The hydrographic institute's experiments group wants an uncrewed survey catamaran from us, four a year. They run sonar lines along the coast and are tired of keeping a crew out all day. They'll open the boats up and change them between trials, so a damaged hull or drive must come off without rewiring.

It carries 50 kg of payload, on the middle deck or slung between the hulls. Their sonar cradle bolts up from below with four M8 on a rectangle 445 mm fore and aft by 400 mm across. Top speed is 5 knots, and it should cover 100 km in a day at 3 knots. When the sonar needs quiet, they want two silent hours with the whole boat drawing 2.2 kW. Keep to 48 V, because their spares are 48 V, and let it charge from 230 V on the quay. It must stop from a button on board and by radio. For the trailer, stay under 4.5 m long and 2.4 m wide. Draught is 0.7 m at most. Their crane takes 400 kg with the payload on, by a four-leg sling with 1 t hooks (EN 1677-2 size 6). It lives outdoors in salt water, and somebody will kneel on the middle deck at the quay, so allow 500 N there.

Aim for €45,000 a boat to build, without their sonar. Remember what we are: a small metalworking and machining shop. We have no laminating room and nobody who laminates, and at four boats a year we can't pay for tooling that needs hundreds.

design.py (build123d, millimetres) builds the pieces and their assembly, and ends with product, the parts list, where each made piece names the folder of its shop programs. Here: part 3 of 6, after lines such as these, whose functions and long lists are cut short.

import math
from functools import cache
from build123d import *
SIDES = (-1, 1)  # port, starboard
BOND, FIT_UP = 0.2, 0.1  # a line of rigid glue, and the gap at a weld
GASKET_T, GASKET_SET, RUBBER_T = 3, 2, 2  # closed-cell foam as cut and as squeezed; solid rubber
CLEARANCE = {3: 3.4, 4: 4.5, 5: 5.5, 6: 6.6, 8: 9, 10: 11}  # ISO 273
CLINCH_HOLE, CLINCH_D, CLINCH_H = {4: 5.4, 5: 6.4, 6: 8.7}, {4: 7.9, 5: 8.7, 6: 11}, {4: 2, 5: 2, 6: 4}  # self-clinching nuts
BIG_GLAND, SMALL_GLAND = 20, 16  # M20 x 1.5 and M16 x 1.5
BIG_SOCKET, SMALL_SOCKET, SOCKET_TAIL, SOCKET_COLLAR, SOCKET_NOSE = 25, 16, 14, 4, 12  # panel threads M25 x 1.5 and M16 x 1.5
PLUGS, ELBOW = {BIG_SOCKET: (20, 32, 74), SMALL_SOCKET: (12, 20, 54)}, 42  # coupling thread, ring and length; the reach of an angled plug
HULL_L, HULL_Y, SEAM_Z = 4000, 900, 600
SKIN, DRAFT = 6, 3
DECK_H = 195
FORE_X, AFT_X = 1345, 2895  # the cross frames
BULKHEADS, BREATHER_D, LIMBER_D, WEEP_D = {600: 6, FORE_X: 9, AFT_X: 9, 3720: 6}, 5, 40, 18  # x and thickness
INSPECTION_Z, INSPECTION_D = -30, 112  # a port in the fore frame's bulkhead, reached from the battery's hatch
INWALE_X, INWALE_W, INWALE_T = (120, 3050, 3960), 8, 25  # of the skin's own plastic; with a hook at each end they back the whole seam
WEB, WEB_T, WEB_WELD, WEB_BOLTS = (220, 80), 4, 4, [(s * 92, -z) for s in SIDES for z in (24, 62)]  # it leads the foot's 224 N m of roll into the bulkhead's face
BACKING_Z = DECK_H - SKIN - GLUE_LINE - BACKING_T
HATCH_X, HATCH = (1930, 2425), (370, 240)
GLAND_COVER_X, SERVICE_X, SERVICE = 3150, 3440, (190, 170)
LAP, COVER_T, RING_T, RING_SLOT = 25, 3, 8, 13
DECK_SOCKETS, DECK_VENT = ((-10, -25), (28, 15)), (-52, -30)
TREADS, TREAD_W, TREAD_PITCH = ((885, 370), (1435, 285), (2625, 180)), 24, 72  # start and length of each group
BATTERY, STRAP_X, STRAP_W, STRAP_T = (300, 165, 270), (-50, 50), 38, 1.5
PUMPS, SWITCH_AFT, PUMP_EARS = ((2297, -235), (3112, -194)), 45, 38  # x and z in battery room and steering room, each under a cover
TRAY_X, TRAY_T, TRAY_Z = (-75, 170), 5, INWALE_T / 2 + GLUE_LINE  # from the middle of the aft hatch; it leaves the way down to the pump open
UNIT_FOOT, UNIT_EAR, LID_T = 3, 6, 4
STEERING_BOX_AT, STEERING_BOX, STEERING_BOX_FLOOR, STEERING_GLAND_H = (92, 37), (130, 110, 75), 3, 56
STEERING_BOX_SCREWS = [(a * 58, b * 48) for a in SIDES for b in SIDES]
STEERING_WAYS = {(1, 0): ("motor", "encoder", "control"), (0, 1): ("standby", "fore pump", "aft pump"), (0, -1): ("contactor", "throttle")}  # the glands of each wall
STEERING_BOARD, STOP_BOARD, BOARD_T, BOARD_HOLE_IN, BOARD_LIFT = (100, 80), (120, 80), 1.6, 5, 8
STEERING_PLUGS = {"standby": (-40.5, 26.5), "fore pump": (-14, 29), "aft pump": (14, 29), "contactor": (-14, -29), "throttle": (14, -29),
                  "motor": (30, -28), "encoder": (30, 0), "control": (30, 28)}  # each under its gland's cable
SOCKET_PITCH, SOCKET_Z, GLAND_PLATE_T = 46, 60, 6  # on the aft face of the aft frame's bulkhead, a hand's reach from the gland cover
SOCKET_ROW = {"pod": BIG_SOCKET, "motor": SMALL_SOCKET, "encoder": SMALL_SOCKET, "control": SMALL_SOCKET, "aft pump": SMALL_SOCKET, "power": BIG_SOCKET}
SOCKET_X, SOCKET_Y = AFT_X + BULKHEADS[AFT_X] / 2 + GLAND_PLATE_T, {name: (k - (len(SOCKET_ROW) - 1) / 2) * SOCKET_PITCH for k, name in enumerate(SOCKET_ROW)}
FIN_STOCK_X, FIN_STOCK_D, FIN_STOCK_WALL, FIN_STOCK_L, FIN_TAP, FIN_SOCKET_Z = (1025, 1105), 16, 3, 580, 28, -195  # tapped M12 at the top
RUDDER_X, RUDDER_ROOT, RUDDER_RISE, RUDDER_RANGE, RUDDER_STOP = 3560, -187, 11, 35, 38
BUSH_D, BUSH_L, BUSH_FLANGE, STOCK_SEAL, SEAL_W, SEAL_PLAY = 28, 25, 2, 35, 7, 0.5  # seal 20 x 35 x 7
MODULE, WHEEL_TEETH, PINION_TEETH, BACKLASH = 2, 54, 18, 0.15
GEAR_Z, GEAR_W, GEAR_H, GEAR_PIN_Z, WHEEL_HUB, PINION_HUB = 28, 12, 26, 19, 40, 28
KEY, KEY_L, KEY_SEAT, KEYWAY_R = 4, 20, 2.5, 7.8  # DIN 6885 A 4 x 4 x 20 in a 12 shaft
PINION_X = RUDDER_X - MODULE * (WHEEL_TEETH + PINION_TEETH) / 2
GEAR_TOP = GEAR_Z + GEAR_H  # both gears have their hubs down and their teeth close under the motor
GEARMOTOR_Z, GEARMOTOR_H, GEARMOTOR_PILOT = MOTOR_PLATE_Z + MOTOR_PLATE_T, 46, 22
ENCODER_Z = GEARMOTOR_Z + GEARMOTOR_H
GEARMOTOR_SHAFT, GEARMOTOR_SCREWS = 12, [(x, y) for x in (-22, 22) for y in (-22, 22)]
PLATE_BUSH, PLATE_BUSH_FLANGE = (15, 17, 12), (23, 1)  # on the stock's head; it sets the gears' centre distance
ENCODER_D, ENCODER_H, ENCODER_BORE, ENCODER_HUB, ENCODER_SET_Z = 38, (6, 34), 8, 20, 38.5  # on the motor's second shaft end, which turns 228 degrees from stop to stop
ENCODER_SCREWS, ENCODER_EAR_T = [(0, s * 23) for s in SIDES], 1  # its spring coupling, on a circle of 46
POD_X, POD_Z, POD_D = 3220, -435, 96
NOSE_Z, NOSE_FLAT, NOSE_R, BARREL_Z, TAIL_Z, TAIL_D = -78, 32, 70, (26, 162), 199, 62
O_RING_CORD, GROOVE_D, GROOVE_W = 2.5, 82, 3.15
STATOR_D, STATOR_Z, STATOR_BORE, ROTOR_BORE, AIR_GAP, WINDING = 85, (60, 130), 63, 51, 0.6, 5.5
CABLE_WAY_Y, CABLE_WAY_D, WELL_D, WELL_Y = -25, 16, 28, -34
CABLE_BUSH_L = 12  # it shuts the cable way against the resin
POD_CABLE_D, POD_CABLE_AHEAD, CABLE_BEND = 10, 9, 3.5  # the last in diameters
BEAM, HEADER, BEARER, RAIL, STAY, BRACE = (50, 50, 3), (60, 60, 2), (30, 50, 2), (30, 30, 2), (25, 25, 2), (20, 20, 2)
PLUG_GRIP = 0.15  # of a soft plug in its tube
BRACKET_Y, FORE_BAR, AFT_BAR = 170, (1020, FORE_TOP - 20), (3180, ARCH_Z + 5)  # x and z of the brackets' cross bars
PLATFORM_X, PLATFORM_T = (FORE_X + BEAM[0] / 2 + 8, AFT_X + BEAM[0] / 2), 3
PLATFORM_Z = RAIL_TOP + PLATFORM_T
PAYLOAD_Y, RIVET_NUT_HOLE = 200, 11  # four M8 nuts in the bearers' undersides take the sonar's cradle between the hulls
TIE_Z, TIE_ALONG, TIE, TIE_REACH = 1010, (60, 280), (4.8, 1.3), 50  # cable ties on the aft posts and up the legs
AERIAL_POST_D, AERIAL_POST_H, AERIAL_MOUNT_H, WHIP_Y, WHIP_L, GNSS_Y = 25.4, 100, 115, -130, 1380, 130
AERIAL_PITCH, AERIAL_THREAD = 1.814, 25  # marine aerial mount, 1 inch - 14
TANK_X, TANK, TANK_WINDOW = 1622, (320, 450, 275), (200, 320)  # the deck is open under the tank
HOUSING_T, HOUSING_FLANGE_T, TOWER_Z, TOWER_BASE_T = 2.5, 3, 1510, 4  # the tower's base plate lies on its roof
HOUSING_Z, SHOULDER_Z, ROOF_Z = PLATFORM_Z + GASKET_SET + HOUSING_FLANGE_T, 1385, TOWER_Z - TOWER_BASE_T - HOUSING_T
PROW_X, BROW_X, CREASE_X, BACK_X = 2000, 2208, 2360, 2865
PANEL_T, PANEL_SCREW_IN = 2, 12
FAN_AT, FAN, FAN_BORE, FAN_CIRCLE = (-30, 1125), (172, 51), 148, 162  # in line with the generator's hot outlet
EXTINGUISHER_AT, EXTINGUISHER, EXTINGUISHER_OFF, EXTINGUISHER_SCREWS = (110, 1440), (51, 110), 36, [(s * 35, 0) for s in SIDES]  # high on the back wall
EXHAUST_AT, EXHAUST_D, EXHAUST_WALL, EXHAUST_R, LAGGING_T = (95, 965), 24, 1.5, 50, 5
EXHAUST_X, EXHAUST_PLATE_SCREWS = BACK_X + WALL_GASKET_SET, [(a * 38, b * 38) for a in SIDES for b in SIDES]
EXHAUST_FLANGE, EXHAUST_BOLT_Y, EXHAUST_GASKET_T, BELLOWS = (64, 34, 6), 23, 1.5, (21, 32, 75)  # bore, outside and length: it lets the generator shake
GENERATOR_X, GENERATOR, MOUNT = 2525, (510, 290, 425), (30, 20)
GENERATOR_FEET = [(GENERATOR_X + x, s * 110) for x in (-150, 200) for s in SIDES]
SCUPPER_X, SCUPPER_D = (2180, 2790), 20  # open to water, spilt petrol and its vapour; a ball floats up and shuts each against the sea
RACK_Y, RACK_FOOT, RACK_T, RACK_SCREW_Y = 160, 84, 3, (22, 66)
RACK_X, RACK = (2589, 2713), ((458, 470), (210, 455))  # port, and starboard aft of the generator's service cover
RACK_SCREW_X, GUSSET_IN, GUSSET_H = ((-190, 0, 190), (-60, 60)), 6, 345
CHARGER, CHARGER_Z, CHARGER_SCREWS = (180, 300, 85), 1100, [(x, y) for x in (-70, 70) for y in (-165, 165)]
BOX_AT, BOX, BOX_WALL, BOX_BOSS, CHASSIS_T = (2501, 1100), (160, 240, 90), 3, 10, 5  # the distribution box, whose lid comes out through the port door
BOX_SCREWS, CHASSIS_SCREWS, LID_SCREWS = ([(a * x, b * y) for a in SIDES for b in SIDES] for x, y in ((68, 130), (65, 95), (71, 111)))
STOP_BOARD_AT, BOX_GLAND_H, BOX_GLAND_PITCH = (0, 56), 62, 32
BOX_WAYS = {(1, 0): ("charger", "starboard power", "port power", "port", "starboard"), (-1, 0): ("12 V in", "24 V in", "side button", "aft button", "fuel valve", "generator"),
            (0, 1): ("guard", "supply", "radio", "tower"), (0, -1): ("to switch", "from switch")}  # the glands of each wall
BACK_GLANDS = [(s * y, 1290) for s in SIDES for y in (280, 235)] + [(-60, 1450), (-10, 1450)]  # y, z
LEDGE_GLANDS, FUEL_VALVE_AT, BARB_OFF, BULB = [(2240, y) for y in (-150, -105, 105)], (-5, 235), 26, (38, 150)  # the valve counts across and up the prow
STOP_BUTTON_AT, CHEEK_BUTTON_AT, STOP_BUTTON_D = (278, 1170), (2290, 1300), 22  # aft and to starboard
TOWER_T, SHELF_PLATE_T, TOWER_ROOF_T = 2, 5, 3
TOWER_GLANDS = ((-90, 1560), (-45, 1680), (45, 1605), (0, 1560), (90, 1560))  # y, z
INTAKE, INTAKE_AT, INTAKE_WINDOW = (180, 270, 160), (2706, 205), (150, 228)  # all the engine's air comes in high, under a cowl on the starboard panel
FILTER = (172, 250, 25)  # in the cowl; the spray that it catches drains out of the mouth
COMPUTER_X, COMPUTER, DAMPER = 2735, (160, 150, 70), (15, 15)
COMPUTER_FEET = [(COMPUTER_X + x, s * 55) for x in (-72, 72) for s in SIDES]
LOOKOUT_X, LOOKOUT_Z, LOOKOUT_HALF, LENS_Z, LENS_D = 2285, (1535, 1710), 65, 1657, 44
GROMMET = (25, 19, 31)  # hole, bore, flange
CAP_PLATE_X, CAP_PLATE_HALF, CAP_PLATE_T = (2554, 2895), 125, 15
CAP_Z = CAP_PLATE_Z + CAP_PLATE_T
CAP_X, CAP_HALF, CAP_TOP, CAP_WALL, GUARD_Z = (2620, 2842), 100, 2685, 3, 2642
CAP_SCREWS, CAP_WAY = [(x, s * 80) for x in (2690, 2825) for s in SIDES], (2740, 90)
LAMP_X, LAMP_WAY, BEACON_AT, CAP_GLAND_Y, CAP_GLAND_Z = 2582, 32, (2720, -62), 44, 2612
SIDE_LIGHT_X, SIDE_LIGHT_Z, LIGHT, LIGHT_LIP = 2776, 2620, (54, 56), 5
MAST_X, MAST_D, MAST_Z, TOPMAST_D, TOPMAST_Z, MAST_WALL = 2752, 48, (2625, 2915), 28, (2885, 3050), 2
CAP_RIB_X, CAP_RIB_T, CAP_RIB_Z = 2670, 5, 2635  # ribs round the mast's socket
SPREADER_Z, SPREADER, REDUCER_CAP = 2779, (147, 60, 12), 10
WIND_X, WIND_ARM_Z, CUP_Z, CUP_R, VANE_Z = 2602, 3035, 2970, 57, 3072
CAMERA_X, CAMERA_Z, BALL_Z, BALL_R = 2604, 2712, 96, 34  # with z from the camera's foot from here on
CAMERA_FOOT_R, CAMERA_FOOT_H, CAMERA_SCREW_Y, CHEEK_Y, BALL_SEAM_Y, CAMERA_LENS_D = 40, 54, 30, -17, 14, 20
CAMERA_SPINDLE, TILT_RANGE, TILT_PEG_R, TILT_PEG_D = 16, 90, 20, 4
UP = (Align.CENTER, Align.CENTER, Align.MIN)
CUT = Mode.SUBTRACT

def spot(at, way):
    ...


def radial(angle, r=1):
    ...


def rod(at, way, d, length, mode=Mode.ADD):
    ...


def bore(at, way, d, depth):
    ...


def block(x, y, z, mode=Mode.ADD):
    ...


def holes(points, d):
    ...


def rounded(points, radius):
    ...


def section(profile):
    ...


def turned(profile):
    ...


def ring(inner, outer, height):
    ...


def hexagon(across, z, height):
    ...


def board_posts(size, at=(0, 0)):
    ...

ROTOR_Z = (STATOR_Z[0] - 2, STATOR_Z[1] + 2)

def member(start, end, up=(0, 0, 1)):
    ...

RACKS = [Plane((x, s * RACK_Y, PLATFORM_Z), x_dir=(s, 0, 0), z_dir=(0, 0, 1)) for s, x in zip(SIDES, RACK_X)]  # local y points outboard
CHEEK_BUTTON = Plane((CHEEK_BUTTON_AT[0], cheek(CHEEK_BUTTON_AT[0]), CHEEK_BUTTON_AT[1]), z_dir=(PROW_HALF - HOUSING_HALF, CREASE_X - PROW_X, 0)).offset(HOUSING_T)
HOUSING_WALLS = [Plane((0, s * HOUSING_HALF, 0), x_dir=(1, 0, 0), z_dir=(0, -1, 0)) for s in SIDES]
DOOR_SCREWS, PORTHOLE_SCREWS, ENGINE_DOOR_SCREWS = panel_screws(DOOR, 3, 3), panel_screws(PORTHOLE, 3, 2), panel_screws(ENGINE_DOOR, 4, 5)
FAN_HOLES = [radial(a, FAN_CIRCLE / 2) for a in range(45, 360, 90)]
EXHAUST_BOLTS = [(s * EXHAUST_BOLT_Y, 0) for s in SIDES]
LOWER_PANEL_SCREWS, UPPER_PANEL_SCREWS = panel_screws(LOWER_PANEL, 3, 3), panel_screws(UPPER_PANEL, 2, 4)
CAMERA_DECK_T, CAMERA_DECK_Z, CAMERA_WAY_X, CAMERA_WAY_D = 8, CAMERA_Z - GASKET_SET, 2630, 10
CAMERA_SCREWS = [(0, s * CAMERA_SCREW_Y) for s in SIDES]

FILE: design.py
LIGHT_SEATS = [*(Plane((SIDE_LIGHT_X, s * CAP_HALF, SIDE_LIGHT_Z), x_dir=(-s, 0, 0), z_dir=(0, s, 0)) for s in SIDES), Plane((CAP_X[1], 0, CAP_GLAND_Z), x_dir=(0, 1, 0), z_dir=(1, 0, 0))]


def make_sensor_cap():
    with BuildPart() as cap:
        with BuildSketch(Plane.XY.offset(CAP_Z)):
            with Locations((sum(CAP_X) / 2, 0)):
                RectangleRounded(CAP_X[1] - CAP_X[0], 2 * CAP_HALF, 14)
        extrude(amount=CAP_TOP - CAP_Z)
        fillet(cap.edges().group_by(Axis.Z)[-1], 4)
        with BuildSketch(Plane.XZ):  # the camera's pedestal
            Polygon((CAP_X[0], CAP_TOP - 10), (CAP_X[0] + 70, CAP_TOP - 10), (CAP_X[0] + 24, CAMERA_DECK_Z), (CAP_X[0], CAMERA_DECK_Z), align=None)
        extrude(amount=22, both=True)
        rod((CAMERA_X, 0, CAMERA_DECK_Z), (0, 0, -1), 2 * CAMERA_FOOT_R, CAMERA_DECK_T)
        with BuildSketch(Plane.XY.offset(GUARD_Z)):  # the lamp's guard, and the shelf aft
            with Locations(((CAP_PLATE_X[0] + CAP_X[0]) / 2 + 5, 0)):
                RectangleRounded(CAP_X[0] - CAP_PLATE_X[0] + 10, 90, 10)
            with Locations(((CAP_PLATE_X[1] + CAP_X[1]) / 2 - 5, 0)):
                RectangleRounded(CAP_PLATE_X[1] - CAP_X[1] + 10, 120, 10)
        extrude(amount=6)
        for s in SIDES:
            rod((CAP_PLATE_X[0] + 8, s * 35, CAP_Z), (0, 0, 1), 7, GUARD_Z - CAP_Z)
        with BuildSketch(Plane.XY.offset(CAP_Z)):
            with Locations((sum(CAP_X) / 2, 0)):
                RectangleRounded(CAP_X[1] - CAP_X[0] - 2 * CAP_WALL, 2 * (CAP_HALF - CAP_WALL), 11)
        extrude(amount=CAP_TOP - CAP_Z - CAP_WALL - 1, mode=CUT)
        block((CAP_RIB_X, CAP_X[1] - 1), (-CAP_RIB_T / 2, CAP_RIB_T / 2), (CAP_RIB_Z, CAP_TOP - CAP_WALL))
        block((MAST_X - CAP_RIB_T / 2, MAST_X + CAP_RIB_T / 2), (2 - CAP_HALF, CAP_HALF - 2), (CAP_RIB_Z, CAP_TOP - CAP_WALL))
        rod((MAST_X, 0, MAST_Z[0] - 4), (0, 0, 1), MAST_D + 10, CAP_TOP + 10 - MAST_Z[0])
        bore((MAST_X, 0, MAST_Z[0]), (0, 0, 1), MAST_D + BOND, 100)
        bore((MAST_X, 0, MAST_Z[0]), (0, 0, -1), MAST_D - 12, 4)
        for x, y in CAP_SCREWS:
            block((x - 9, x + 9), sorted((y - math.copysign(9, y), math.copysign(CAP_HALF - 2, y))), (CAP_Z, CAP_Z + 20))
            bore((x, y, CAP_Z), (0, 0, 1), 6, 16)
        for _, y in CAMERA_SCREWS:
            bore((CAMERA_X, y, CAMERA_DECK_Z), (0, 0, -1), CLEARANCE[4], CAMERA_DECK_T)
            bore((CAMERA_X, y, GUARD_Z), (0, 0, 1), 9, 6)  # for the driver
        bore((CAMERA_WAY_X, 0, CAMERA_DECK_Z), (0, 0, -1), CAMERA_WAY_D, 40)
        bore((*BEACON_AT, CAP_TOP), (0, 0, -1), BIG_GLAND + 0.4, 5)
        bore((CAP_X[1], CAP_GLAND_Y, CAP_GLAND_Z), (-1, 0, 0), BIG_GLAND + 0.4, 4)
        for seat in LIGHT_SEATS:
            bore(seat.origin, -seat.z_dir, SMALL_GLAND + 0.4, 4)
    return cap.part


def make_mast():
    return ring(MAST_D - 2 * MAST_WALL, MAST_D, MAST_Z[1] - MAST_Z[0])


def make_topmast():
    return ring(TOPMAST_D - 2 * MAST_WALL, TOPMAST_D, TOPMAST_Z[1] - TOPMAST_Z[0])


def make_mast_reducer():
    seat = TOPMAST_Z[0] - MAST_Z[1]
    return turned([(9, seat - 4), (MAST_D / 2 - MAST_WALL - 0.1, seat - 4, 1), (MAST_D / 2 - MAST_WALL - 0.1, 0), (MAST_D / 2, 0), (MAST_D / 2, REDUCER_CAP, 4),
                   (TOPMAST_D / 2 + 0.1, REDUCER_CAP, 0.8), (TOPMAST_D / 2 + 0.1, seat), (9, seat)])


def make_mast_spreader():
    with BuildPart() as spreader:
        with BuildSketch():
            RectangleRounded(*SPREADER[:2], 15)
            Circle(MAST_D / 2 + BOND / 2, mode=CUT)
        extrude(amount=SPREADER[2])
        chamfer(spreader.faces().sort_by(Axis.Z)[0].outer_wire().edges(), 4)
    return spreader.part


def make_camera_gasket():
    with BuildPart() as gasket:
        with BuildSketch():
            Circle(CAMERA_FOOT_R)
            holes(CAMERA_SCREWS, CLEARANCE[4])
            holes([(CAMERA_WAY_X - CAMERA_X, 0)], CAMERA_WAY_D)
        extrude(amount=GASKET_T)
    return gasket.part


# Bought parts

HEADS = {"ISO7380": {4: (7.6, 2.2), 5: (9.5, 2.75), 6: (10.5, 3.3)}, "ISO4762": {3: (5.5, 3), 4: (7, 4), 5: (8.5, 5), 6: (10, 6)}, "TAPPING": {4.2: (8, 3.5)}}
HEXAGONS = {6: (10, 4, 5.2, 7), 8: (13, 5.3, 6.8, 9.2), 10: (16, 6.4, 8.4, 11.4), 12: (18, 7.5, 10.8, 14.4)}  # across flats, head, nut, nut with its insert
WASHERS = {5: (5.3, 10, 1), 8: (8.4, 24, 2), 10: (10.5, 20, 2), 12: (13, 24, 2.5)}


@cache
def make_screw(standard, d, length):
    tip = [(0, -length), (d / 2, -length, 0.12 * d)] if standard != "TAPPING" else [(0, -length), (0.1 * d, -length), (d / 2, 0.8 * d - length)]
    with BuildPart() as screw:
        if standard == "ISO4017":
            revolve(section([*tip, (d / 2, 0), (0, 0)]), Axis.Z)
            add(hexagon(HEXAGONS[d][0], 0, HEXAGONS[d][1]))
        elif standard in ("ISO10642", "ISO4026"):
            revolve(section([*tip, *([(d / 2, -0.62 * d), (1.12 * d, 0)] if standard == "ISO10642" else [(d / 2, 0)]), (0, 0)]), Axis.Z)
            add(hexagon(0.5 * d, -0.45 * d, d), mode=CUT)
        else:
            across, high = HEADS[standard][d]
            crown = [(across / 2, high, 0.07 * d)] if standard == "ISO4762" else [(across / 2, 0.3 * high), (0.38 * across, 0.72 * high), (0.22 * across, high)]
            revolve(section([*tip, (d / 2, 0), (across / 2, 0), *crown, (0, high)]), Axis.Z)
            add(hexagon(0.6 * d, 0.45 * high, high), mode=CUT)
    return screw.part


@cache
def make_lock_nut(d):
    across, _, high, total = HEXAGONS[d]
    with BuildPart() as nut:
        add(hexagon(across, 0, high))
        Cylinder(0.45 * across, total, align=UP)
        Cylinder(d / 2, total, align=UP, mode=CUT)
    return nut.part


def make_washer(d):
    return ring(*WASHERS[d])


def make_pin(d, length):
    return turned([(0, 0), (d / 2, 0, 0.1 * d), (d / 2, length, 0.1 * d), (0, length)])


def make_cable_bush():
    """Its bell mouth lets the cable bend toward the winding."""
    r, way = CABLE_WAY_D / 2, POD_CABLE_D / 2
    return turned([(way, -CABLE_BUSH_L), (r, -CABLE_BUSH_L, 0.6), (r, 0), (r + 1.5, 0), (r + 1.5, 1.5), (way + 2, 1.5), (way, -CABLE_BUSH_L / 2)])


@cache
def make_clinch_nut(d=5):
    return turned([(d / 2, -0.9), (CLINCH_HOLE[d] / 2, -0.9), (CLINCH_HOLE[d] / 2, 0), (CLINCH_D[d] / 2, 0), (CLINCH_D[d] / 2, CLINCH_H[d]), (d / 2, CLINCH_H[d])])


RIVET_D, RIVET_GRIP, MANDREL_D = 4.8, PLATFORM_T + RAIL[2], 2.95


def make_rivet_body():  # drawn set
    r, back = RIVET_D / 2, -RIVET_GRIP
    return turned([(5.05, 0.7), (5.05, 0), (r, 0), (r, back), (3.3, back - 0.4), (3.5, back - 2), (2.6, back - RIVET_D), (MANDREL_D / 2, back - RIVET_D), (MANDREL_D / 2, 2), (3.2, 1.6)])


def make_rivet_mandrel():
    tail = -RIVET_GRIP - RIVET_D
    return turned([(0, 0.6), (MANDREL_D / 2, 0.6), (MANDREL_D / 2, tail), (2.2, tail), (2.2, tail - 1.9, 0.8), (0, tail - 1.9)])


def make_rivet_nut():  # drawn set
    r, back = RIVET_NUT_HOLE / 2, -BEARER[2]
    return turned([(4.5, 1.5), (8, 1.5), (8, 0), (r, 0), (r, back), (7.4, back), (7.4, back - 2, 0.6), (r, back - 2), (r, -12.5, 0.4), (4, -12.5), (4, -4.5), (4.5, -4.5)])


def make_key():
    with BuildPart() as key:
        with BuildSketch():
            SlotOverall(KEY_L, KEY)
        extrude(amount=KEY)
    return key.part


def make_grommet():
    hole, way, flange = (d / 2 for d in GROMMET)
    return turned([(way, 2, 0.4), (flange, 2, 0.6), (flange, 0), (hole, 0), (hole, -TOWER_T), (flange, -TOWER_T), (flange, -TOWER_T - 2, 0.6), (way, -TOWER_T - 2, 0.4)])

def make_scupper():
    """The ball in its cage is not drawn."""
    r, under = SCUPPER_D / 2, -PLATFORM_T
    with BuildPart() as drain:
        revolve(section([(r - 2.5, 1.5), (r + 4, 1.5, 1), (r + 4, 0), (r, 0), (r, under), (r + 3, under), (r + 1, under - 3), (r + 1, under - 32, 1),
                         (4, under - 32), (4, under - 30), (r - 1, under - 30), (r - 1, under - 6), (r - 2.5, under - 4)]), Axis.Z)
        with Locations((0, 0, under - 18)), PolarLocations(r, 4):
            Box(8, 7, 18, mode=CUT)
    return drain.part


def make_cable_tie():
    """Round a frame tube and the two cables behind it."""
    (w, t), half = TIE, BEAM[0] / 2
    inside = rounded([(-half, -half), (half, -half), (TIE_REACH, 0), (half, half), (-half, half)], BEAM[2])
    with BuildPart() as tie:
        with BuildSketch():
            add(inside)
            offset(amount=t)
            add(inside, mode=CUT)
        extrude(amount=w / 2, both=True)
        block((-4, 4), (half + 0.5, half + 5.6), (-4, 4))
    return tie.part


TAG_T, TAG_END, TOOTHED_T = 0.8, (15, 0, 2), 0.7


def make_toothed_washer():  # drawn tight
    with BuildPart() as washer:
        with BuildSketch():
            Circle(5.5)
            Circle(3.2, mode=CUT)
            with PolarLocations(5.5, 12):
                Rectangle(2.4, 0.8, mode=CUT)
        extrude(amount=TOOTHED_T)
    return washer.part


def make_earth_tag():
    with BuildPart() as tag:
        with BuildSketch():
            Circle(6)
            Rectangle(11, 3.4, align=(Align.MIN, Align.CENTER))
            Circle(3.2, mode=CUT)
        extrude(amount=TAG_T)
        rod(TAG_END, (-1, 0, 0), 4, 4.8)
    return tag.part


def make_insert():
    return turned([(2.5, -8), (3, -8), (3, 0), (2.5, 0)])


def make_standoff(d, across, high, stud):
    with BuildPart() as standoff:
        add(hexagon(across, 0, high))
        rod((0, 0, 0), (0, 0, -1), d, stud)
        bore((0, 0, high), (0, 0, -1), d, min(2.2 * d, high - 1.5))
    return standoff.part


GLAND_TAIL, GLAND_NUT_T = 11, 5


@cache
def make_gland(d):
    with BuildPart() as gland:
        revolve(section([(0, -GLAND_TAIL), (d / 2, -GLAND_TAIL, 0.7), (d / 2, 0), (0.58 * d, 0), (0.58 * d, d), (0.42 * d, 1.35 * d), (0, 1.35 * d)]), Axis.Z)
        add(hexagon(1.25 * d, 0, 0.3 * d))
        add(hexagon(1.25 * d, 0.4 * d, 0.45 * d))
        bore((0, 0, -GLAND_TAIL), (0, 0, 1), 0.65 * d, 3 * d)
    return gland.part


@cache
def make_back_nut(d):
    with BuildPart() as nut:
        add(hexagon(1.3 * d, 0, GLAND_NUT_T))
        Cylinder(d / 2, GLAND_NUT_T, align=UP, mode=CUT)
    return nut.part


def make_socket(d):
    nose = PLUGS[d][0] / 2
    with BuildPart() as socket:
        revolve(section([(0, -SOCKET_TAIL), (d / 2, -SOCKET_TAIL, 0.7), (d / 2, 0), (nose, 0), (nose, SOCKET_COLLAR + SOCKET_NOSE, 0.6), (0, SOCKET_COLLAR + SOCKET_NOSE)]), Axis.Z)
        add(hexagon(1.2 * d, 0, SOCKET_COLLAR))
    return socket.part


def make_plug(d, angled=False):
    """It stands on its socket's collar; an angled one looks along -x."""
    nose, across, length = PLUGS[d]
    body, boot, grip = 0.85 * across, 0.5 * across, SOCKET_NOSE + 6
    with BuildPart() as plug:
        Cylinder(across / 2, grip, align=UP)
        with PolarLocations(across / 2 + 1, 10):  # flutes for the fingers
            Cylinder(2, grip, align=UP, mode=CUT)
        if angled:
            Cylinder(body / 2, length + body / 2, align=UP)
            fillet(plug.edges().group_by(Axis.Z)[-1], body / 4)
            with Locations(spot((0, 0, length), (-1, 0, 0))):
                Cone(0.75 * body / 2, boot / 2, ELBOW, align=UP)
        else:
            revolve(section([(0, grip), (body / 2, grip), (body / 2, 0.7 * length), (boot / 2, length), (0, length)]), Axis.Z)
        bore((0, 0, 0), (0, 0, 1), nose, SOCKET_NOSE)
    return plug.part


def make_inspection_port():
    """With its lid screwed shut."""
    r = INSPECTION_D / 2
    with BuildPart() as port:
        revolve(section([(0, 4), (r + 16, 4, 1.5), (r + 16, 0), (r, 0), (r, -16, 1), (r - 6, -16), (r - 6, -1), (0, -1)]), Axis.Z)
        with Locations((0, 0, 4)):
            Box(2 * r - 30, 8, 10, align=UP)  # the grip
    return port.part


def make_deck_vent():
    return turned([(0, -GLAND_TAIL), (BIG_GLAND / 2, -GLAND_TAIL, 0.7), (BIG_GLAND / 2, 0), (17, 0), (17, 15, 3), (0, 15)])


def make_skin_fitting(d, tail, way):
    """A flanged bush that is bedded in sealant."""
    return turned([(way / 2, -tail), (d / 2, -tail, 0.7), (d / 2, 0), (d / 2 + 9, 0), (d / 2 + 9, 3, 1.5), (way / 2, 3)])


def make_tube_plug(size):
    w, h, wall = size
    with BuildPart() as plug:
        with BuildSketch():
            RectangleRounded(w, h, wall)
        extrude(amount=3)
        Box(w - 2 * wall + PLUG_GRIP, h - 2 * wall + PLUG_GRIP, 12, align=(Align.CENTER, Align.CENTER, Align.MAX))
        block((wall + 2 - w / 2, w / 2 - wall - 2), (wall + 2 - h / 2, h / 2 - wall - 2), (-12, 0), CUT)
    return plug.part


def make_bearing_ring(size, outer):
    d, across, wide = size
    step = (across - d) * 0.32
    race = (d + step + 0.5) / 2
    return turned([(race, 0), (across / 2, 0, 0.3), (across / 2, wide, 0.3), (race, wide)]) if outer else ring(d, d + step, wide)


def make_lip_seal(d, across):
    return turned([(d / 2, 1.5), (d / 2 + 1, 0), (across / 2, 0), (across / 2, SEAL_W, 0.4), (across / 2 - 1.5, SEAL_W), (across / 2 - 1.5, 1.5), (d / 2 + 2.2, 1.5), (d / 2 + 2.2, SEAL_W - 1), (d / 2, SEAL_W - 1)])


def make_o_ring(d):
    with BuildPart() as seal:
        Torus((d + O_RING_CORD) / 2, O_RING_CORD / 2)
    return seal.part


def make_disc_spring():  # drawn tight
    return ring(10.2, 20, 1.1)


def make_stator():
    with BuildPart() as stack:
        revolve(section([(STATOR_BORE / 2, STATOR_Z[0]), (STATOR_D / 2, STATOR_Z[0]), (STATOR_D / 2, STATOR_Z[1]), (STATOR_BORE / 2, STATOR_Z[1])]), Axis.Z)
        with Locations((0, 0, sum(STATOR_Z) / 2)), PolarLocations(STATOR_BORE / 2, 18):
            Box(2.4, 1.2, STATOR_Z[1] - STATOR_Z[0], mode=CUT)
    return stack.part


def make_winding():
    with BuildPart() as heads:
        revolve(section([(STATOR_BORE / 2 + 1.3, 0), (STATOR_D / 2 - 2.2, 0), (STATOR_D / 2 - 2.2, WINDING, 1.6), (STATOR_BORE / 2 + 1.3, WINDING, 1.6)]), Axis.Z)
        with Locations((0, 0, WINDING)), PolarLocations((STATOR_D + STATOR_BORE) / 4, 18):
            Box(12, 1, 1.5 * WINDING, mode=CUT)
    return heads.part


def make_rotor():
    outer = STATOR_BORE / 2 - AIR_GAP
    with BuildPart() as rotor:
        revolve(section([(ROTOR_BORE / 2, ROTOR_Z[0]), (outer, ROTOR_Z[0]), (outer, ROTOR_Z[1]), (ROTOR_BORE / 2, ROTOR_Z[1])]), Axis.Z)
        with Locations((0, 0, sum(ROTOR_Z) / 2)), PolarLocations(outer, 20):
            Box(6, 0.5, ROTOR_Z[1] - ROTOR_Z[0], mode=CUT)
    return rotor.part


def make_anode():
    return turned([(2.75, 0), (NOSE_FLAT / 2, 0), (NOSE_FLAT / 2 - 3, 5), (7, 10), (4.6, 10), (4.6, 4), (2.75, 4)])


def make_gearmotor():
    with BuildPart() as motor:
        block((-48, 32), (-35, 35), (-GEARMOTOR_H, 0))
        fillet(motor.edges().filter_by(Axis.Z), 8)
        rod((-40, 16, -31), (-1, 0, 0), 56, 110)
        rod((-150, 16, -31), (-1, 0, 0), 24, 6)
        rod((0, 0, 0), (0, 0, 1), GEARMOTOR_PILOT - 0.03, 3)
        bore((0, 0, 3), (0, 0, -1), GEARMOTOR_SHAFT + 0.04, 40)
        bore((0, 0, 0), (0, 0, -1), ENCODER_BORE + 0.04, GEARMOTOR_H)
        for at in GEARMOTOR_SCREWS:
            bore((*at, 0), (0, 0, -1), 6, 14)
        for at in ENCODER_SCREWS:
            bore((*at, -GEARMOTOR_H), (0, 0, 1), 3, 8)
    return motor.part


def make_gearmotor_shaft():
    out, back, r = GEARMOTOR_Z - GEAR_Z - 1, -GEARMOTOR_H - ENCODER_SET_Z - 4, ENCODER_BORE / 2 - 0.01
    with BuildPart() as shaft:
        revolve(section([(0, back), (r, back, 0.5), (r, -36.9), (GEARMOTOR_SHAFT / 2, -36.9), (GEARMOTOR_SHAFT / 2, out, 0.6), (0, out)]), Axis.Z)
        with BuildSketch(Plane((GEARMOTOR_SHAFT / 2 - KEY_SEAT, 0, GEARMOTOR_Z - GEAR_Z - GEAR_H / 2), x_dir=(0, 0, 1), z_dir=(1, 0, 0))):
            SlotOverall(KEY_L, KEY)
        extrude(amount=KEY, mode=CUT)
    return shaft.part


def make_plate_bush():
    (way, across, length), (flange, t), lead = PLATE_BUSH, PLATE_BUSH_FLANGE, 0.8
    with BuildPart() as bush:
        revolve(section([(way / 2, t - length), (across / 2 - lead * math.tan(math.radians(30)), t - length), (across / 2, t - length + lead), (across / 2, 0),
                         (flange / 2, 0), (flange / 2, t), (way / 2, t, 0.3 * t)]), Axis.Z)
        fillet(bush.edges().group_by(Axis.Z)[-1].sort_by(SortBy.RADIUS)[-1], 0.2 * t)
    return bush.part


def make_encoder_hub():
    r, top = ENCODER_BORE / 2, ENCODER_H[1] + 0.5
    with BuildPart() as hub:
        revolve(section([(r, ENCODER_H[0]), (r + 2.5, ENCODER_H[0]), (r + 2.5, top), (ENCODER_HUB / 2, top), (ENCODER_HUB / 2, top + 8, 0.5), (r, top + 8)]), Axis.Z)
        for angle in (0, 90):
            bore((0, 0, ENCODER_SET_Z), radial(angle), 4, ENCODER_HUB)
    return hub.part


def make_encoder_case():
    (low, high), reach = ENCODER_H, ENCODER_SCREWS[-1][1]
    with BuildPart() as case:
        revolve(section([(ENCODER_BORE / 2 + 2.55, low), (ENCODER_D / 2, low), (ENCODER_D / 2, high, 2), (ENCODER_BORE / 2 + 2.55, high)]), Axis.Z)
        for s in SIDES:  # the spring coupling
            block((-6, 6), sorted((s * (reach - 7), s * (reach + 4))), (0, ENCODER_EAR_T))
            block((-6, 6), sorted((s * (reach - 7), s * (reach - 7 + ENCODER_EAR_T))), (0, low))
            bore((0, s * reach, 0), (0, 0, 1), CLEARANCE[3], ENCODER_EAR_T)
        rod((2 - ENCODER_D / 2, 0, sum(ENCODER_H) / 2), (-1, 0, 0), 12, 16)  # the cable's gland
    return case.part


def make_unit(size, ribs=0, studs=0, poles=1):
    """A cased electrical unit with an ear at each end, and a row of studs for each pole."""
    length, w, h = size
    with BuildPart() as unit:
        Box(length - 4 * UNIT_EAR, w, h - 8 * bool(studs), align=UP)
        fillet(unit.edges().filter_by(Axis.Z), 3)
        Box(length, min(w - 8, 40), UNIT_FOOT, align=UP)
        if ribs:
            with Locations((0, 0, h)), GridLocations(0, w / (ribs + 1), 1, ribs):
                Box(length, w / (ribs + 1) / 2, 12, mode=CUT)
        if studs:
            with GridLocations((length - 4 * UNIT_EAR) / studs, w - 16, studs, poles):
                Cylinder(4, h, align=UP)
        for s in SIDES:
            bore((s * (length / 2 - UNIT_EAR), 0, 0), (0, 0, 1), CLEARANCE[4], UNIT_FOOT)
    return unit.part


def make_battery():
    with BuildPart() as battery:
        Box(*BATTERY, align=UP)
        fillet(battery.edges().filter_by(Axis.Z), 10)
        for s in SIDES:
            rod((BATTERY[0] / 2 - 25, s * 45, BATTERY[2]), (0, 0, 1), 20, 14)
            with BuildSketch(Plane.YZ.offset(s * 95)), Locations((0, BATTERY[2])):  # a lifting handle
                RectangleRounded(140, 96, 20)
                RectangleRounded(112, 68, 10, mode=CUT)
            extrude(amount=8, both=True)
    return battery.part


def make_strap(across, high, r):
    """A closed webbing strap round a load and under its board, in the YZ plane."""
    with BuildPart() as strap:
        with BuildSketch(Plane.YZ) as loop:
            with Locations((0, high / 2)):
                Rectangle(across + 2 * STRAP_T, high + 2 * STRAP_T)
            fillet(loop.vertices().group_by(Axis.Y)[-1], r + STRAP_T)
            with BuildSketch(Plane.YZ, mode=CUT) as load:
                with Locations((0, high / 2)):
                    Rectangle(across, high)
                if r:
                    fillet(load.vertices().group_by(Axis.Y)[-1], r)
        extrude(amount=STRAP_W / 2, both=True)
        block((-STRAP_W / 2 - 3, STRAP_W / 2 + 3), (-25, 25), (high + 0.5, high + 12))  # buckle
    return strap.part


PUMP_SPIGOT = (48, 70)  # out and up


def make_bilge_pump():
    with BuildPart() as pump:
        revolve(section([(0, 0), (30, 0), (30, 40), (25, 45), (25, 95, 5), (0, 95)]), Axis.Z)
        block((-8, 8), (-PUMP_EARS - 7, PUMP_EARS + 7), (0, UNIT_FOOT))
        rod((0, 0, 28), (-1, 0, 0), 19, PUMP_SPIGOT[0])
        rod((-PUMP_SPIGOT[0], 0, 16), (0, 0, 1), 22, PUMP_SPIGOT[1] - 16)
        for s in SIDES:
            bore((0, s * PUMP_EARS, 0), (0, 0, 1), CLEARANCE[4], UNIT_FOOT)
    return pump.part


def make_leak_switch():
    return make_unit((40 + 2 * UNIT_EAR, 26, 45))


def make_fuel_tank():
    w, length, h = TANK
    with BuildPart() as tank:
        with BuildSketch():
            RectangleRounded(w, length, 60)
        extrude(amount=h)
        fillet(tank.edges().group_by(Axis.Z)[-1], 45)
        fillet(tank.edges().group_by(Axis.Z)[0], 25)
        for y in (-110, 110):  # stiffening recesses
            for s in SIDES:
                block(sorted((s * (w / 2 - 8), s * w)), (y - 25, y + 25), (50, h), CUT)
        with BuildSketch(Plane.XZ.offset(-95)):  # the handle
            with Locations((0, h + 5)):
                RectangleRounded(170, 80, 25)
                RectangleRounded(120, 40, 12, mode=CUT)
        extrude(amount=14, both=True)
        for (x, y), d in TANK_NECKS:
            rod((x, y, h), (0, 0, 1), d, 8)
    return tank.part


TANK_NECKS = (((-68, -140), 60), ((62, -125), 50))


def make_tank_cap(d, h):
    with BuildPart() as cap:
        revolve(section([(d / 2, 1), (d / 2 + 9, 1), (d / 2 + 9, h - 12, 3), (12, h - 12), (12, h, 2), (0, h), (0, 8), (d / 2, 8)]), Axis.Z)
        with PolarLocations(d / 2 + 10, 10):
            Cylinder(4, h, align=UP, mode=CUT)
    return cap.part


BELLOWS_X = EXHAUST_X - EXHAUST_GASKET_T - BELLOWS[2]
EXHAUST_MOUTH = Vector(BELLOWS_X - EXHAUST_GASKET_T - GENERATOR_X, EXHAUST_AT[0], EXHAUST_AT[1] - PLATFORM_Z - MOUNT[1])
EXHAUST_BOSS, EXHAUST_TAP = EXHAUST_MOUTH.X - GENERATOR[0] / 2, 18


def exhaust_joint(t, bolt_hole=CLEARANCE[6]):
    with BuildPart() as layer:
        with BuildSketch():
            SlotOverall(*EXHAUST_FLANGE[:2])
            Circle(BELLOWS[0] / 2, mode=CUT)
            holes(EXHAUST_BOLTS, bolt_hole)
        extrude(amount=t)
    return layer.part


def make_exhaust_gasket():
    return exhaust_joint(EXHAUST_GASKET_T)


def make_exhaust_bellows():
    """Its flanges are crossed, so that a key reaches the generator's screws through the wall."""
    (way, across, length), t, folds = BELLOWS, EXHAUST_FLANGE[2], 8
    waves = [(across / 2 - 3 * (k % 4 in (0, 3)), t + (length - 2 * t) * k / (4 * folds - 1)) for k in range(4 * folds)]
    with BuildPart() as bellows:
        revolve(section([(way / 2, t), *waves, (way / 2, length - t)]), Axis.Z)
        with Locations(Rot(0, 0, 90)):
            add(exhaust_joint(t))
        with Locations((0, 0, length - t)):
            add(exhaust_joint(t, 6))
    return bellows.part


def make_bellows_jacket():
    """It covers the generator's flange and the bellows as far as the wall."""
    (tall, wide, t), (_, across, length) = EXHAUST_FLANGE, BELLOWS
    start, heads = 1 - EXHAUST_GASKET_T - EXHAUST_BOSS, 2 * t + 1
    with BuildPart() as jacket:
        for by, mode in ((LAGGING_T, Mode.ADD), (0, CUT)):
            with BuildSketch(Plane.XY.offset(start)):
                SlotOverall(tall + 2 * by, wide + 2 * by, rotation=90)
            extrude(amount=heads + by - start, mode=mode)
            rod((0, 0, 0), (0, 0, 1), across + 2 * by, length - t - 1, mode)
    return jacket.part


def make_extinguisher():
    d, length = EXTINGUISHER
    with BuildPart() as can:
        rod((-length / 2, 0, EXTINGUISHER_OFF), (1, 0, 0), d, length)
        rod((length / 2, 0, EXTINGUISHER_OFF), (1, 0, 0), 14, 18)  # the thermal release
        for at in EXTINGUISHER_SCREWS:
            with Locations(at):
                Box(14, 30, EXTINGUISHER_OFF, align=UP)
            bore((*at, 0), (0, 0, 1), 5, 10)
    return can.part


def make_intake_filter():
    w, h, thick = FILTER
    with BuildPart() as cassette:
        with BuildSketch():
            RectangleRounded(w, h, 8)
        extrude(amount=thick)
        with Locations((0, 0, thick / 2)), GridLocations(INTAKE_WINDOW[0] / 10, 0, 10, 1):  # between the upright vanes; the mat behind them is not drawn
            Box(INTAKE_WINDOW[0] / 10 - 2, INTAKE_WINDOW[1], thick, mode=CUT)
    return cassette.part


VALVE_NECK, VALVE_PORT, BARB_D, BULB_HOSE_D = 12, (10, 8), 9, 15  # its port is M10 x 1


def make_fuel_valve():
    """Its neck comes through the wall from behind."""
    r, inner, (port, deep) = BIG_GLAND / 2, -HOUSING_T, VALVE_PORT
    with BuildPart() as valve:
        revolve(section([(0, -70), (BARB_D / 2, -70, 1), (BARB_D / 2, -48), (16, -48, 2), (16, inner), (r, inner), (r, VALVE_NECK, 1), (0, VALVE_NECK)]), Axis.Z)
        rod((0, 0, -28), (0, 1, 0), 28, 55)  # the coil
        bore((0, 0, VALVE_NECK), (0, 0, -1), port, deep + 2)
    return valve.part


def make_fuel_elbow():
    """Its barb points down the prow."""
    port, deep = VALVE_PORT
    with BuildPart() as elbow:
        block((-7, 7), (-7, 7), (VALVE_NECK, BARB_OFF + 7))
        rod((0, 0, VALVE_NECK), (0, 0, -1), port, deep)
        rod((0, 0, BARB_OFF), (0, -1, 0), BARB_D, 32)
    return elbow.part


def make_hose_clip():
    with BuildPart() as clip:
        add(ring(BULB_HOSE_D, BULB_HOSE_D + 1.2, 7))
        block((BULB_HOSE_D / 2 + 0.3, BULB_HOSE_D / 2 + 3.5), (-2.5, 2.5), (0, 7))  # the pinched ear
    return clip.part


def make_primer_bulb():
    """With its short hose, from the valve's barb down."""
    (d, length), hose, way = BULB, BULB_HOSE_D / 2, BARB_D / 2 - 0.25
    with BuildPart() as bulb:
        with BuildSketch(Plane.XZ):
            with BuildLine():
                belly = ThreePointArc((hose, 35), (d / 2, (length + 20) / 2), (hose, length - 15))
                Polyline(belly @ 1, (hose, length), (0, length), (0, 22), (way, 22), (way, 0), (hose, 0), belly @ 0)
            make_face()
        revolve(axis=Axis.Z)
    return bulb.part


def make_generator():
    length, w, h = GENERATOR
    with BuildPart() as generator:
        Box(length, w, h - 55, align=UP)
        fillet(generator.edges().filter_by(Axis.Y).group_by(Axis.Z)[-1], 70)
        fillet([e for e in generator.edges() if e.center().Z > 1 and abs(e.center().Y) > w / 2 - 1], 25)
        with BuildSketch(Plane.XZ):  # the handle
            with Locations((0, h - 60)):
                RectangleRounded(300, 120, 45)
                RectangleRounded(230, 64, 25, mode=CUT)
        extrude(amount=18, both=True)
        with Locations((length / 2, FAN_AT[0], FAN_AT[1] - PLATFORM_Z - MOUNT[1])), GridLocations(0, 22, 1, 7):  # cooling louvres
            Box(8, 10, 130, mode=CUT)
        block((-length / 2 - 4, -length / 2), (-90, 90), (120, 280))  # socket panel
        with BuildSketch(Plane.XZ.offset(-w / 2)), Locations((-24, 185)):  # service cover: oil, plug and air filter
            RectangleRounded(170, 230, 20)
        extrude(amount=-3)
        rod((-24, w / 2, 275), (0, 1, 0), 24, 12)
        with BuildSketch(Plane(EXHAUST_MOUTH, x_dir=(0, 0, 1), z_dir=(1, 0, 0))):
            SlotOverall(*EXHAUST_FLANGE[:2])
        extrude(amount=-EXHAUST_BOSS)
        for z, d in ((0, BELLOWS[0]), *((z, 6) for z, _ in EXHAUST_BOLTS)):
            bore(EXHAUST_MOUTH + (0, 0, z), (-1, 0, 0), d, EXHAUST_TAP)
        for x, y in GENERATOR_FEET:
            bore((x - GENERATOR_X, y, 0), (0, 0, 1), 8, 24)
    return generator.part


def make_buffer(size, d, stud):
    with BuildPart() as buffer:
        Cylinder(size[0] / 2, size[1], align=UP)
        rod((0, 0, 0), (0, 0, -1), d, stud)
        bore((0, 0, size[1]), (0, 0, -1), d, 1.4 * d)
    return buffer.part


def wall_ears(screws):
    """The mounting flange of a case on a rack."""
    with BuildPart() as flange:
        Box(*(2 * reach + 20 for reach in screws[-1]), UNIT_FOOT, align=UP)
        for at in screws:
            bore((*at, 0), (0, 0, 1), CLEARANCE[5], UNIT_FOOT)
    return flange.part


def gland_seats(size, high, pitch, ways):
    """The place of each named gland in the walls of a box."""
    return {name: Plane((u * size[0] / 2 + abs(v) * along, v * size[1] / 2 + abs(u) * along, high), z_dir=(u, v, 0))
            for (u, v), names in ways.items() for k, name in enumerate(names) for along in [(k - (len(names) - 1) / 2) * pitch]}


BOX_GLANDS = gland_seats(BOX, BOX_GLAND_H, BOX_GLAND_PITCH, BOX_WAYS)
STEERING_GLANDS = {name: Plane((u * STEERING_BOX[0] / 2 + abs(v) * x, v * STEERING_BOX[1] / 2 + abs(u) * y, STEERING_GLAND_H), z_dir=(u, v, 0))
                   for (u, v), names in STEERING_WAYS.items() for name in names for x, y in [STEERING_PLUGS[name]]}
STEERING_POST_Z = STEERING_BOX_FLOOR + 6


def make_steering_box():
    w, h, deep = STEERING_BOX
    with BuildPart() as box:
        with BuildSketch():
            RectangleRounded(w, h, 8)
        extrude(amount=deep)
        block((BOX_WALL - w / 2, w / 2 - BOX_WALL), (BOX_WALL - h / 2, h / 2 - BOX_WALL), (STEERING_BOX_FLOOR, deep), CUT)
        for at in STEERING_BOX_SCREWS:  # blind at both ends
            rod((*at, 1), (0, 0, 1), 11, deep - 1)
            bore((*at, deep), (0, 0, -1), 4, 10)
            bore((*at, 0), (0, 0, 1), 4, 10)
        for at in board_posts(STEERING_BOARD):
            rod((*at, 1), (0, 0, 1), 7, STEERING_POST_Z - 1)
            bore((*at, STEERING_POST_Z), (0, 0, -1), 3, 6.5)
        for seat in STEERING_GLANDS.values():
            bore(seat.origin, -seat.z_dir, SMALL_GLAND + 0.4, BOX_WALL)
    return box.part


def make_distribution_box():
    w, h, deep = BOX
    with BuildPart() as box:
        with BuildSketch():
            RectangleRounded(w, h, 8)
        extrude(amount=deep)
        add(wall_ears(BOX_SCREWS))
        block((BOX_WALL - w / 2, w / 2 - BOX_WALL), (BOX_WALL - h / 2, h / 2 - BOX_WALL), (BOX_WALL, deep), CUT)
        for points, d, top in ((CHASSIS_SCREWS, 10, BOX_BOSS + BOX_WALL), (LID_SCREWS, 13, deep)):
            for at in points:
                rod((*at, 1), (0, 0, 1), d, top - 1)
                bore((*at, top), (0, 0, -1), 4, 10)
        for seat in BOX_GLANDS.values():
            bore(seat.origin, -seat.z_dir, BIG_GLAND + 0.4, BOX_WALL)
    return box.part


def make_lid(size, screws):
    with BuildPart() as lid:
        with BuildSketch():
            RectangleRounded(*size[:2], 8)
            holes(screws, CLEARANCE[4])
        extrude(amount=LID_T)
    return lid.part


def make_charger():
    with BuildPart() as charger:
        Box(*CHARGER, align=UP)
        fillet(charger.edges().filter_by(Axis.Z), 8)
        with Locations((0, 0, CHARGER[2])), GridLocations(24, 0, 6, 1):
            Box(14, CHARGER[1], 30, mode=CUT)
        add(wall_ears(CHARGER_SCREWS))
    return charger.part


def make_fan():
    across, deep = FAN
    with BuildPart() as fan:
        with BuildSketch():
            Circle(across / 2)
            Circle(FAN_BORE / 2, mode=CUT)
            Circle(36)
            holes(FAN_HOLES, CLEARANCE[4])
        extrude(amount=deep)
        with Locations((0, 0, deep / 2)), PolarLocations(54, 5):
            Box(43, 46, 2, rotation=(40, 0, 0))
    return fan.part


def make_stop_button():
    with BuildPart() as button:
        revolve(section([(0, -47), (10.5, -47), (10.5, -13), (STOP_BUTTON_D / 2, -13), (STOP_BUTTON_D / 2, 0), (14.7, 0), (14.7, 11, 1), (9, 11), (9, 20), (20, 20, 1), (20, 30), (14, 37), (0, 39)]), Axis.Z)
    return button.part


def make_reset_button():
    r = STOP_BUTTON_D / 2
    return turned([(0, -47), (10.5, -47), (10.5, -13), (r, -13), (r, 0), (14.7, 0), (14.7, 10, 1), (11, 10), (11, 8), (0, 8)])


def make_main_switch():
    """Its neck comes through the wall from behind."""
    r = STOP_BUTTON_D / 2
    with BuildPart() as switch:
        revolve(section([(0, -48), (22, -48, 2), (22, -HOUSING_T), (r, -HOUSING_T), (r, 14, 1), (0, 14)]), Axis.Z)
        block((-9, 9), (-3, 3), (14, 36))  # key
    return switch.part


def make_computer():
    length, w, h = COMPUTER
    with BuildPart() as computer:
        Box(length - 36, w, h, align=UP)
        with Locations((0, 0, h)), GridLocations(0, 12, 1, 11):
            Box(length, 7, 24, mode=CUT)
        Box(length, w - 20, UNIT_FOOT, align=UP)
        for x, y in COMPUTER_FEET:
            bore((x - COMPUTER_X, y, 0), (0, 0, 1), CLEARANCE[4], UNIT_FOOT)
    return computer.part


def make_lookout_camera():
    return turned([(0, -36), (LENS_D / 2 + 4, -36, 2), (LENS_D / 2 + 4, 0), (LENS_D / 2, 0), (LENS_D / 2, 24), (LENS_D / 2 - 5, 24), (LENS_D / 2 - 7, 21), (0, 23)])


def make_masthead_lamp():
    return turned([(3.5, -13), (6, -13), (6, 0), (22, 0), (22, 10), (18, 10), (18, 46), (22, 46), (22, 56, 3), (0, 56), (0, 0), (3.5, 0)])


def make_navigation_light():
    w, h = LIGHT
    with BuildPart() as light:
        rod((0, -h / 2, LIGHT_LIP), (0, 1, 0), w - 2 * LIGHT_LIP, h)
        for s in SIDES:
            rod((0, s * h / 2, LIGHT_LIP), (0, -s, 0), w - 2, LIGHT_LIP)
        split(bisect_by=Plane.XY)
        Box(w, h, LIGHT_LIP, align=UP)
        rod((0, 0, 0), (0, 0, -1), SMALL_GLAND, 12)
        bore((0, 0, 0), (0, 0, -1), 7, 12)
    return light.part


def make_beacon_base():
    return turned([(5, -12), (BIG_GLAND / 2, -12), (BIG_GLAND / 2, 0), (35, 0), (35, 25), (30, 45), (0, 45), (0, 0), (5, 0)])


def make_beacon_lens():
    return turned([(27, 0), (30, 0), (29, 40), (25, 58), (15, 66), (0, 68), (0, 65), (14, 63), (22, 56), (26, 40)])


def aerial_ferrule(d, h):
    """It screws onto its post."""
    return [(0, 0), (AERIAL_POST_D / 2, 0), (AERIAL_POST_D / 2, -AERIAL_THREAD), (d / 2, -AERIAL_THREAD), (d / 2, h, 2)]


def make_aerial_mount():
    """A socket for the post, a ratchet knuckle, and the aerial's stud."""
    knuckle = 22
    with BuildPart() as mount:
        revolve(section([*aerial_ferrule(34, 6), (AERIAL_POST_D / 2, 6), (AERIAL_POST_D / 2, AERIAL_MOUNT_H, 1), (0, AERIAL_MOUNT_H)]), Axis.Z)
        rod((0, -16, knuckle), (0, 1, 0), 42, 32)
        rod((0, -24, knuckle), (0, 1, 0), 16, 48)
    return mount.part


def make_whip_base():
    return turned([*aerial_ferrule(36, 45), (12, 45), (12, 100), (0, 100)])


def make_whip():
    return turned([(0, 0), (10, 0), (6, WHIP_L - 115), (8, WHIP_L - 113), (8, WHIP_L - 100, 3), (0, WHIP_L - 100)])


def make_gnss_aerial():
    return turned([*aerial_ferrule(34, 45)[:-1], (17, 45), (33, 50), (33, 75, 5), (0, 77)])


def make_wind_sensor():
    """With the origin at the top of the topmast."""
    x, z = WIND_X - MAST_X, WIND_ARM_Z - TOPMAST_Z[1]
    with BuildPart() as sensor:
        rod((0, 0, -45), (0, 0, 1), TOPMAST_D + 10, 55)
        rod((0, 0, z), (-1, 0, 0), 20, -x)
        rod((x, 0, CUP_Z + 16 - TOPMAST_Z[1]), (0, 0, 1), 36, VANE_Z - CUP_Z - 16.5)
        bore((0, 0, 0), (0, 0, -1), TOPMAST_D + 0.2, 45)
        bore((0, 0, -22), (1, 0, 0), 5, TOPMAST_D)
        for end, way in ((CUP_Z + 16, 1), (VANE_Z - 0.5, -1)):
            bore((x, 0, end - TOPMAST_Z[1]), (0, 0, way), 5.1, 25)
    return sensor.part


def make_wind_cups():
    with BuildPart() as cup:
        with Locations((CUP_R, 0, 0)):
            Sphere(17, rotation=(90, 0, 0))
            Sphere(15.5, rotation=(90, 0, 0), mode=CUT)
        block((0, 100), (-20, -2), (-20, 20), CUT)
        rod((0, 1, 0), (1, 0, 0), 4, CUP_R - 15.9)
    with BuildPart() as cups:
        revolve(section([(0, -9), (13, -6), (15, 15.5), (2.5, 15.5), (2.5, 40.9), (0, 40.9)]), Axis.Z)
        with PolarLocations(0, 3, 30):
            add(cup.part)
    return cups.part


def make_wind_vane():
    with BuildPart() as vane:
        revolve(section([(0, -25.4), (2.5, -25.4), (2.5, 0), (17, 0), (12, 30, 4), (0, 30)]), Axis.Z)
        rod((-65, 0, 16), (1, 0, 0), 8, 150)
        extrude(Plane.XZ * rounded([(45, 12), (130, 0), (145, 80), (105, 80)], 5), 1, both=True)
    return vane.part


BALL = (0, 0, BALL_Z)


def make_camera_foot():
    neck, r = CAMERA_FOOT_H - 4, CAMERA_SPINDLE / 2 + 0.05
    with BuildPart() as foot:
        revolve(section([(0, 0), (CAMERA_FOOT_R, 0), (CAMERA_FOOT_R, 14), (21, neck), (18, neck), (18, CAMERA_FOOT_H), (r, CAMERA_FOOT_H), (r, 25), (0, 25)]), Axis.Z)
        for at in CAMERA_SCREWS:
            bore((*at, 0), (0, 0, 1), 4, 10)
    return foot.part


def make_camera_yoke():
    skirt, top, r = CAMERA_FOOT_H - 3.5, CAMERA_FOOT_H + 6, CAMERA_SPINDLE / 2
    with BuildPart() as yoke:
        with Locations(BALL):
            Sphere(BALL_R, rotation=(90, 0, 0))
        block((-BALL_R, BALL_R), (CHEEK_Y, BALL_R), (0, BALL_Z + BALL_R), CUT)
        with BuildSketch(Plane.YZ):  # the arm
            Polygon((CHEEK_Y, top - 5), (CHEEK_Y, BALL_Z - 10), (-29, BALL_Z - 10), (-24, top + 4), (-19, top - 5), align=None)
        extrude(amount=11, both=True)
        revolve(section([(0, 25.1), (r, 25.1), (r, CAMERA_FOOT_H + 0.3), (18.3, CAMERA_FOOT_H + 0.3), (18.3, skirt), (21, skirt), (21, top - 5), (19, top), (0, top)]), Axis.Z)
        rod((0, CHEEK_Y, BALL_Z), (0, 1, 0), CAMERA_SPINDLE, 24)
        with BuildSketch(Plane.XZ.offset(-CHEEK_Y)):  # the ends of this slot stop the tilt just past its range
            with BuildLine(mode=Mode.PRIVATE):
                swing = CenterArc((0, BALL_Z), TILT_PEG_R, 88 - TILT_RANGE, 2 * TILT_RANGE + 4)
            SlotArc(swing, TILT_PEG_D + 1)
        extrude(amount=4.5, mode=CUT)
    return yoke.part


def make_camera_ball():
    with BuildPart() as ball:
        with Locations(BALL):
            Sphere(BALL_R, rotation=(90, 0, 0))
        block((-BALL_R, BALL_R), (-BALL_R, CHEEK_Y + 0.5), (0, BALL_Z + BALL_R), CUT)
        bore((0, CHEEK_Y, BALL_Z), (0, 1, 0), CAMERA_SPINDLE + 0.1, 24.1)
        rod((0, CHEEK_Y + 1, BALL_Z + TILT_PEG_R), (0, -1, 0), TILT_PEG_D, 5)
        bore((4 - BALL_R, 0, BALL_Z), (-1, 0, 0), CAMERA_LENS_D, 4)
        with BuildSketch(Plane.XZ.offset(-BALL_SEAM_Y)), Locations((0, BALL_Z)):  # the seam of its lid
            Circle(BALL_R)
            Circle(BALL_R - 4.5, mode=CUT)
        extrude(amount=0.6, mode=CUT)
    return ball.part


# Assembly

COUNT = {}
ZUP, ZDOWN, AHEAD, ASTERN, PORT, STARBOARD = (0, 0, 1), (0, 0, -1), (-1, 0, 0), (1, 0, 0), (0, -1, 0), (0, 1, 0)


def copies(name, piece, frames, places=(Location(),)):
    """The piece at each place in each frame."""
    COUNT[name] = len(frames) * len(places)
    return [frame * place * piece for frame in frames for place in places]


def over(points, z, way=ZUP):
    return [spot((p[0], p[1], z), way) for p in points]


def athwart(x, t=0):
    return [Plane.YZ.offset(x - t / 2).location]


def layers(walls, inner, t):
    """A flat piece on the port and the starboard wall, so far out from the inner skin."""
    return [wall.offset(inner if s < 0 else -inner - t).location for s, wall in zip(SIDES, walls)]


def studs(walls, points, out, way=1):
    """Places that point out (1) or in (-1), from the points of each wall."""
    return [spot(wall.from_local_coords((u, v, -s * out)), wall.z_dir * -s * way) for s, wall, own in zip(SIDES, walls, points) for u, v in own]


def behind(places, t):
    return [place * Pos(0, 0, -t) * Rot(180, 0, 0) for place in places]


def beam_ends(x, half, z):
    return [Plane((x, s * half, z), x_dir=(1, 0, 0), z_dir=(0, s, 0)).location for s in SIDES]


def across_boat(x, half, z):
    return member((x, -half, z), (x, half, z))


if __name__ == "__main__":
    boat = [Location()]
    hulls = [Pos(0, s * HULL_Y, SEAM_Z) for s in SIDES]
    pods = [hull * Plane((POD_X, 0, POD_Z), x_dir=STARBOARD, z_dir=ASTERN).location for hull in hulls]
    rudders = [hull * Pos(RUDDER_X, 0, 0) for hull in hulls]
    pinions = [hull * Pos(PINION_X, 0, 0) * Rot(0, 0, 180 / PINION_TEETH) for hull in hulls]
    trays = [hull * Pos(HATCH_X[1], 0, TRAY_Z + TRAY_T) for hull in hulls]
    foil, flipped = [Plane.XZ.location], [Pos(0, 0, -INWALE_T / 2), Pos(0, 0, INWALE_T / 2) * Rot(180, 0, 0)]
    hub_down, encoder = [Pos(0, 0, GEAR_TOP) * Rot(180, 0, 0)], [Pos(PINION_X, 0, ENCODER_Z)]
    steering_boxes = [tray * Pos(STEERING_BOX_AT) for tray in trays]
    steering_glands = [seat.location for seat in STEERING_GLANDS.values()]
    under_deck, cover_z, divisions = DECK_H - SKIN, DECK_H + GASKET_SET, list(BULKHEADS.items())

    frames, hatches, services = [(x, 0) for x in (FORE_X, AFT_X)], [(x, 0) for x in HATCH_X], [(x, 0) for x in (GLAND_COVER_X, SERVICE_X)]
    treads, fin_stocks = [[Pos(x, k * TREAD_PITCH, DECK_H) for k in (-1, 0, 1)] for x, _ in TREADS], [(x, 0) for x in FIN_STOCK_X]
    beds = [Pos(0, 0, INWALE_T / 2), Pos(0, 0, TRAY_Z) * Rot(180, 0, 0)]
    webs = [Plane((x + BULKHEADS[x] / 2, 0, BACKING_Z), x_dir=STARBOARD, z_dir=ASTERN).location for x in (FORE_X, AFT_X)]
    web_bolts = lambda z, way=ZUP: [web * place for web in webs for place in over(WEB_BOLTS, z, way)]
    row = lambda d, out=0: [spot((SOCKET_X + out, SOCKET_Y[name], SOCKET_Z), ASTERN) for name, size in SOCKET_ROW.items() if size == d]
    cover_fittings = over([(GLAND_COVER_X + x, y) for x, y in (*DECK_SOCKETS, DECK_VENT)], cover_z + COVER_T)
    aerials = over([(AFT_BAR[0], y) for y in (WHIP_Y, GNSS_Y)], AFT_BAR[1] + RAIL[1] / 2)
    tank = [Pos(TANK_X, 0, PLATFORM_Z)]
    cases = [Plane((x, s * (RACK_Y + RACK_T), z), x_dir=(-s, 0, 0), z_dir=(0, s, 0)).location for s, (x, z) in zip(SIDES, (BOX_AT, (RACK_X[1], CHARGER_Z)))]
    case_screws = lambda z, way=ZUP: [case * place for case, points in zip(cases, (BOX_SCREWS, CHARGER_SCREWS)) for place in over(points, z, way)]
    chassis = [cases[0] * Pos(0, 0, BOX_WALL + BOX_BOSS + CHASSIS_T)]
    box_glands = [cases[0] * seat.location for seat in BOX_GLANDS.values()]
    wall_glands, ledge_glands = [spot((BACK_X, y, z), ASTERN) for y, z in BACK_GLANDS], over(LEDGE_GLANDS, ROOF_Z + HOUSING_T)
    gussets = [rack.location * Plane((s * (w / 2 - GUSSET_IN) - RACK_T / 2, RACK_T, RACK_T), x_dir=(0, 1, 0), z_dir=(1, 0, 0)).location for rack, (w, _) in zip(RACKS, RACK) for s in SIDES]
    tower_glands = [spot((BACK_X, y, z), ASTERN) for y, z in TOWER_GLANDS]
    buttons = [spot((BACK_X, *STOP_BUTTON_AT), ASTERN), CHEEK_BUTTON.location]
    door_seals, doors = layers(HOUSING_WALLS, HOUSING_T, GASKET_T), layers(HOUSING_WALLS, HOUSING_T + GASKET_SET, PANEL_T)
    door_screws, tower_screws = (DOOR_SCREWS + PORTHOLE_SCREWS, ENGINE_DOOR_SCREWS), [LOWER_PANEL_SCREWS + UPPER_PANEL_SCREWS] * 2
    outlet, cap_gland = [Plane((BACK_X, *FAN_AT), x_dir=STARBOARD, z_dir=ASTERN).location], [spot((CAP_X[1], CAP_GLAND_Y, CAP_GLAND_Z), ASTERN)]
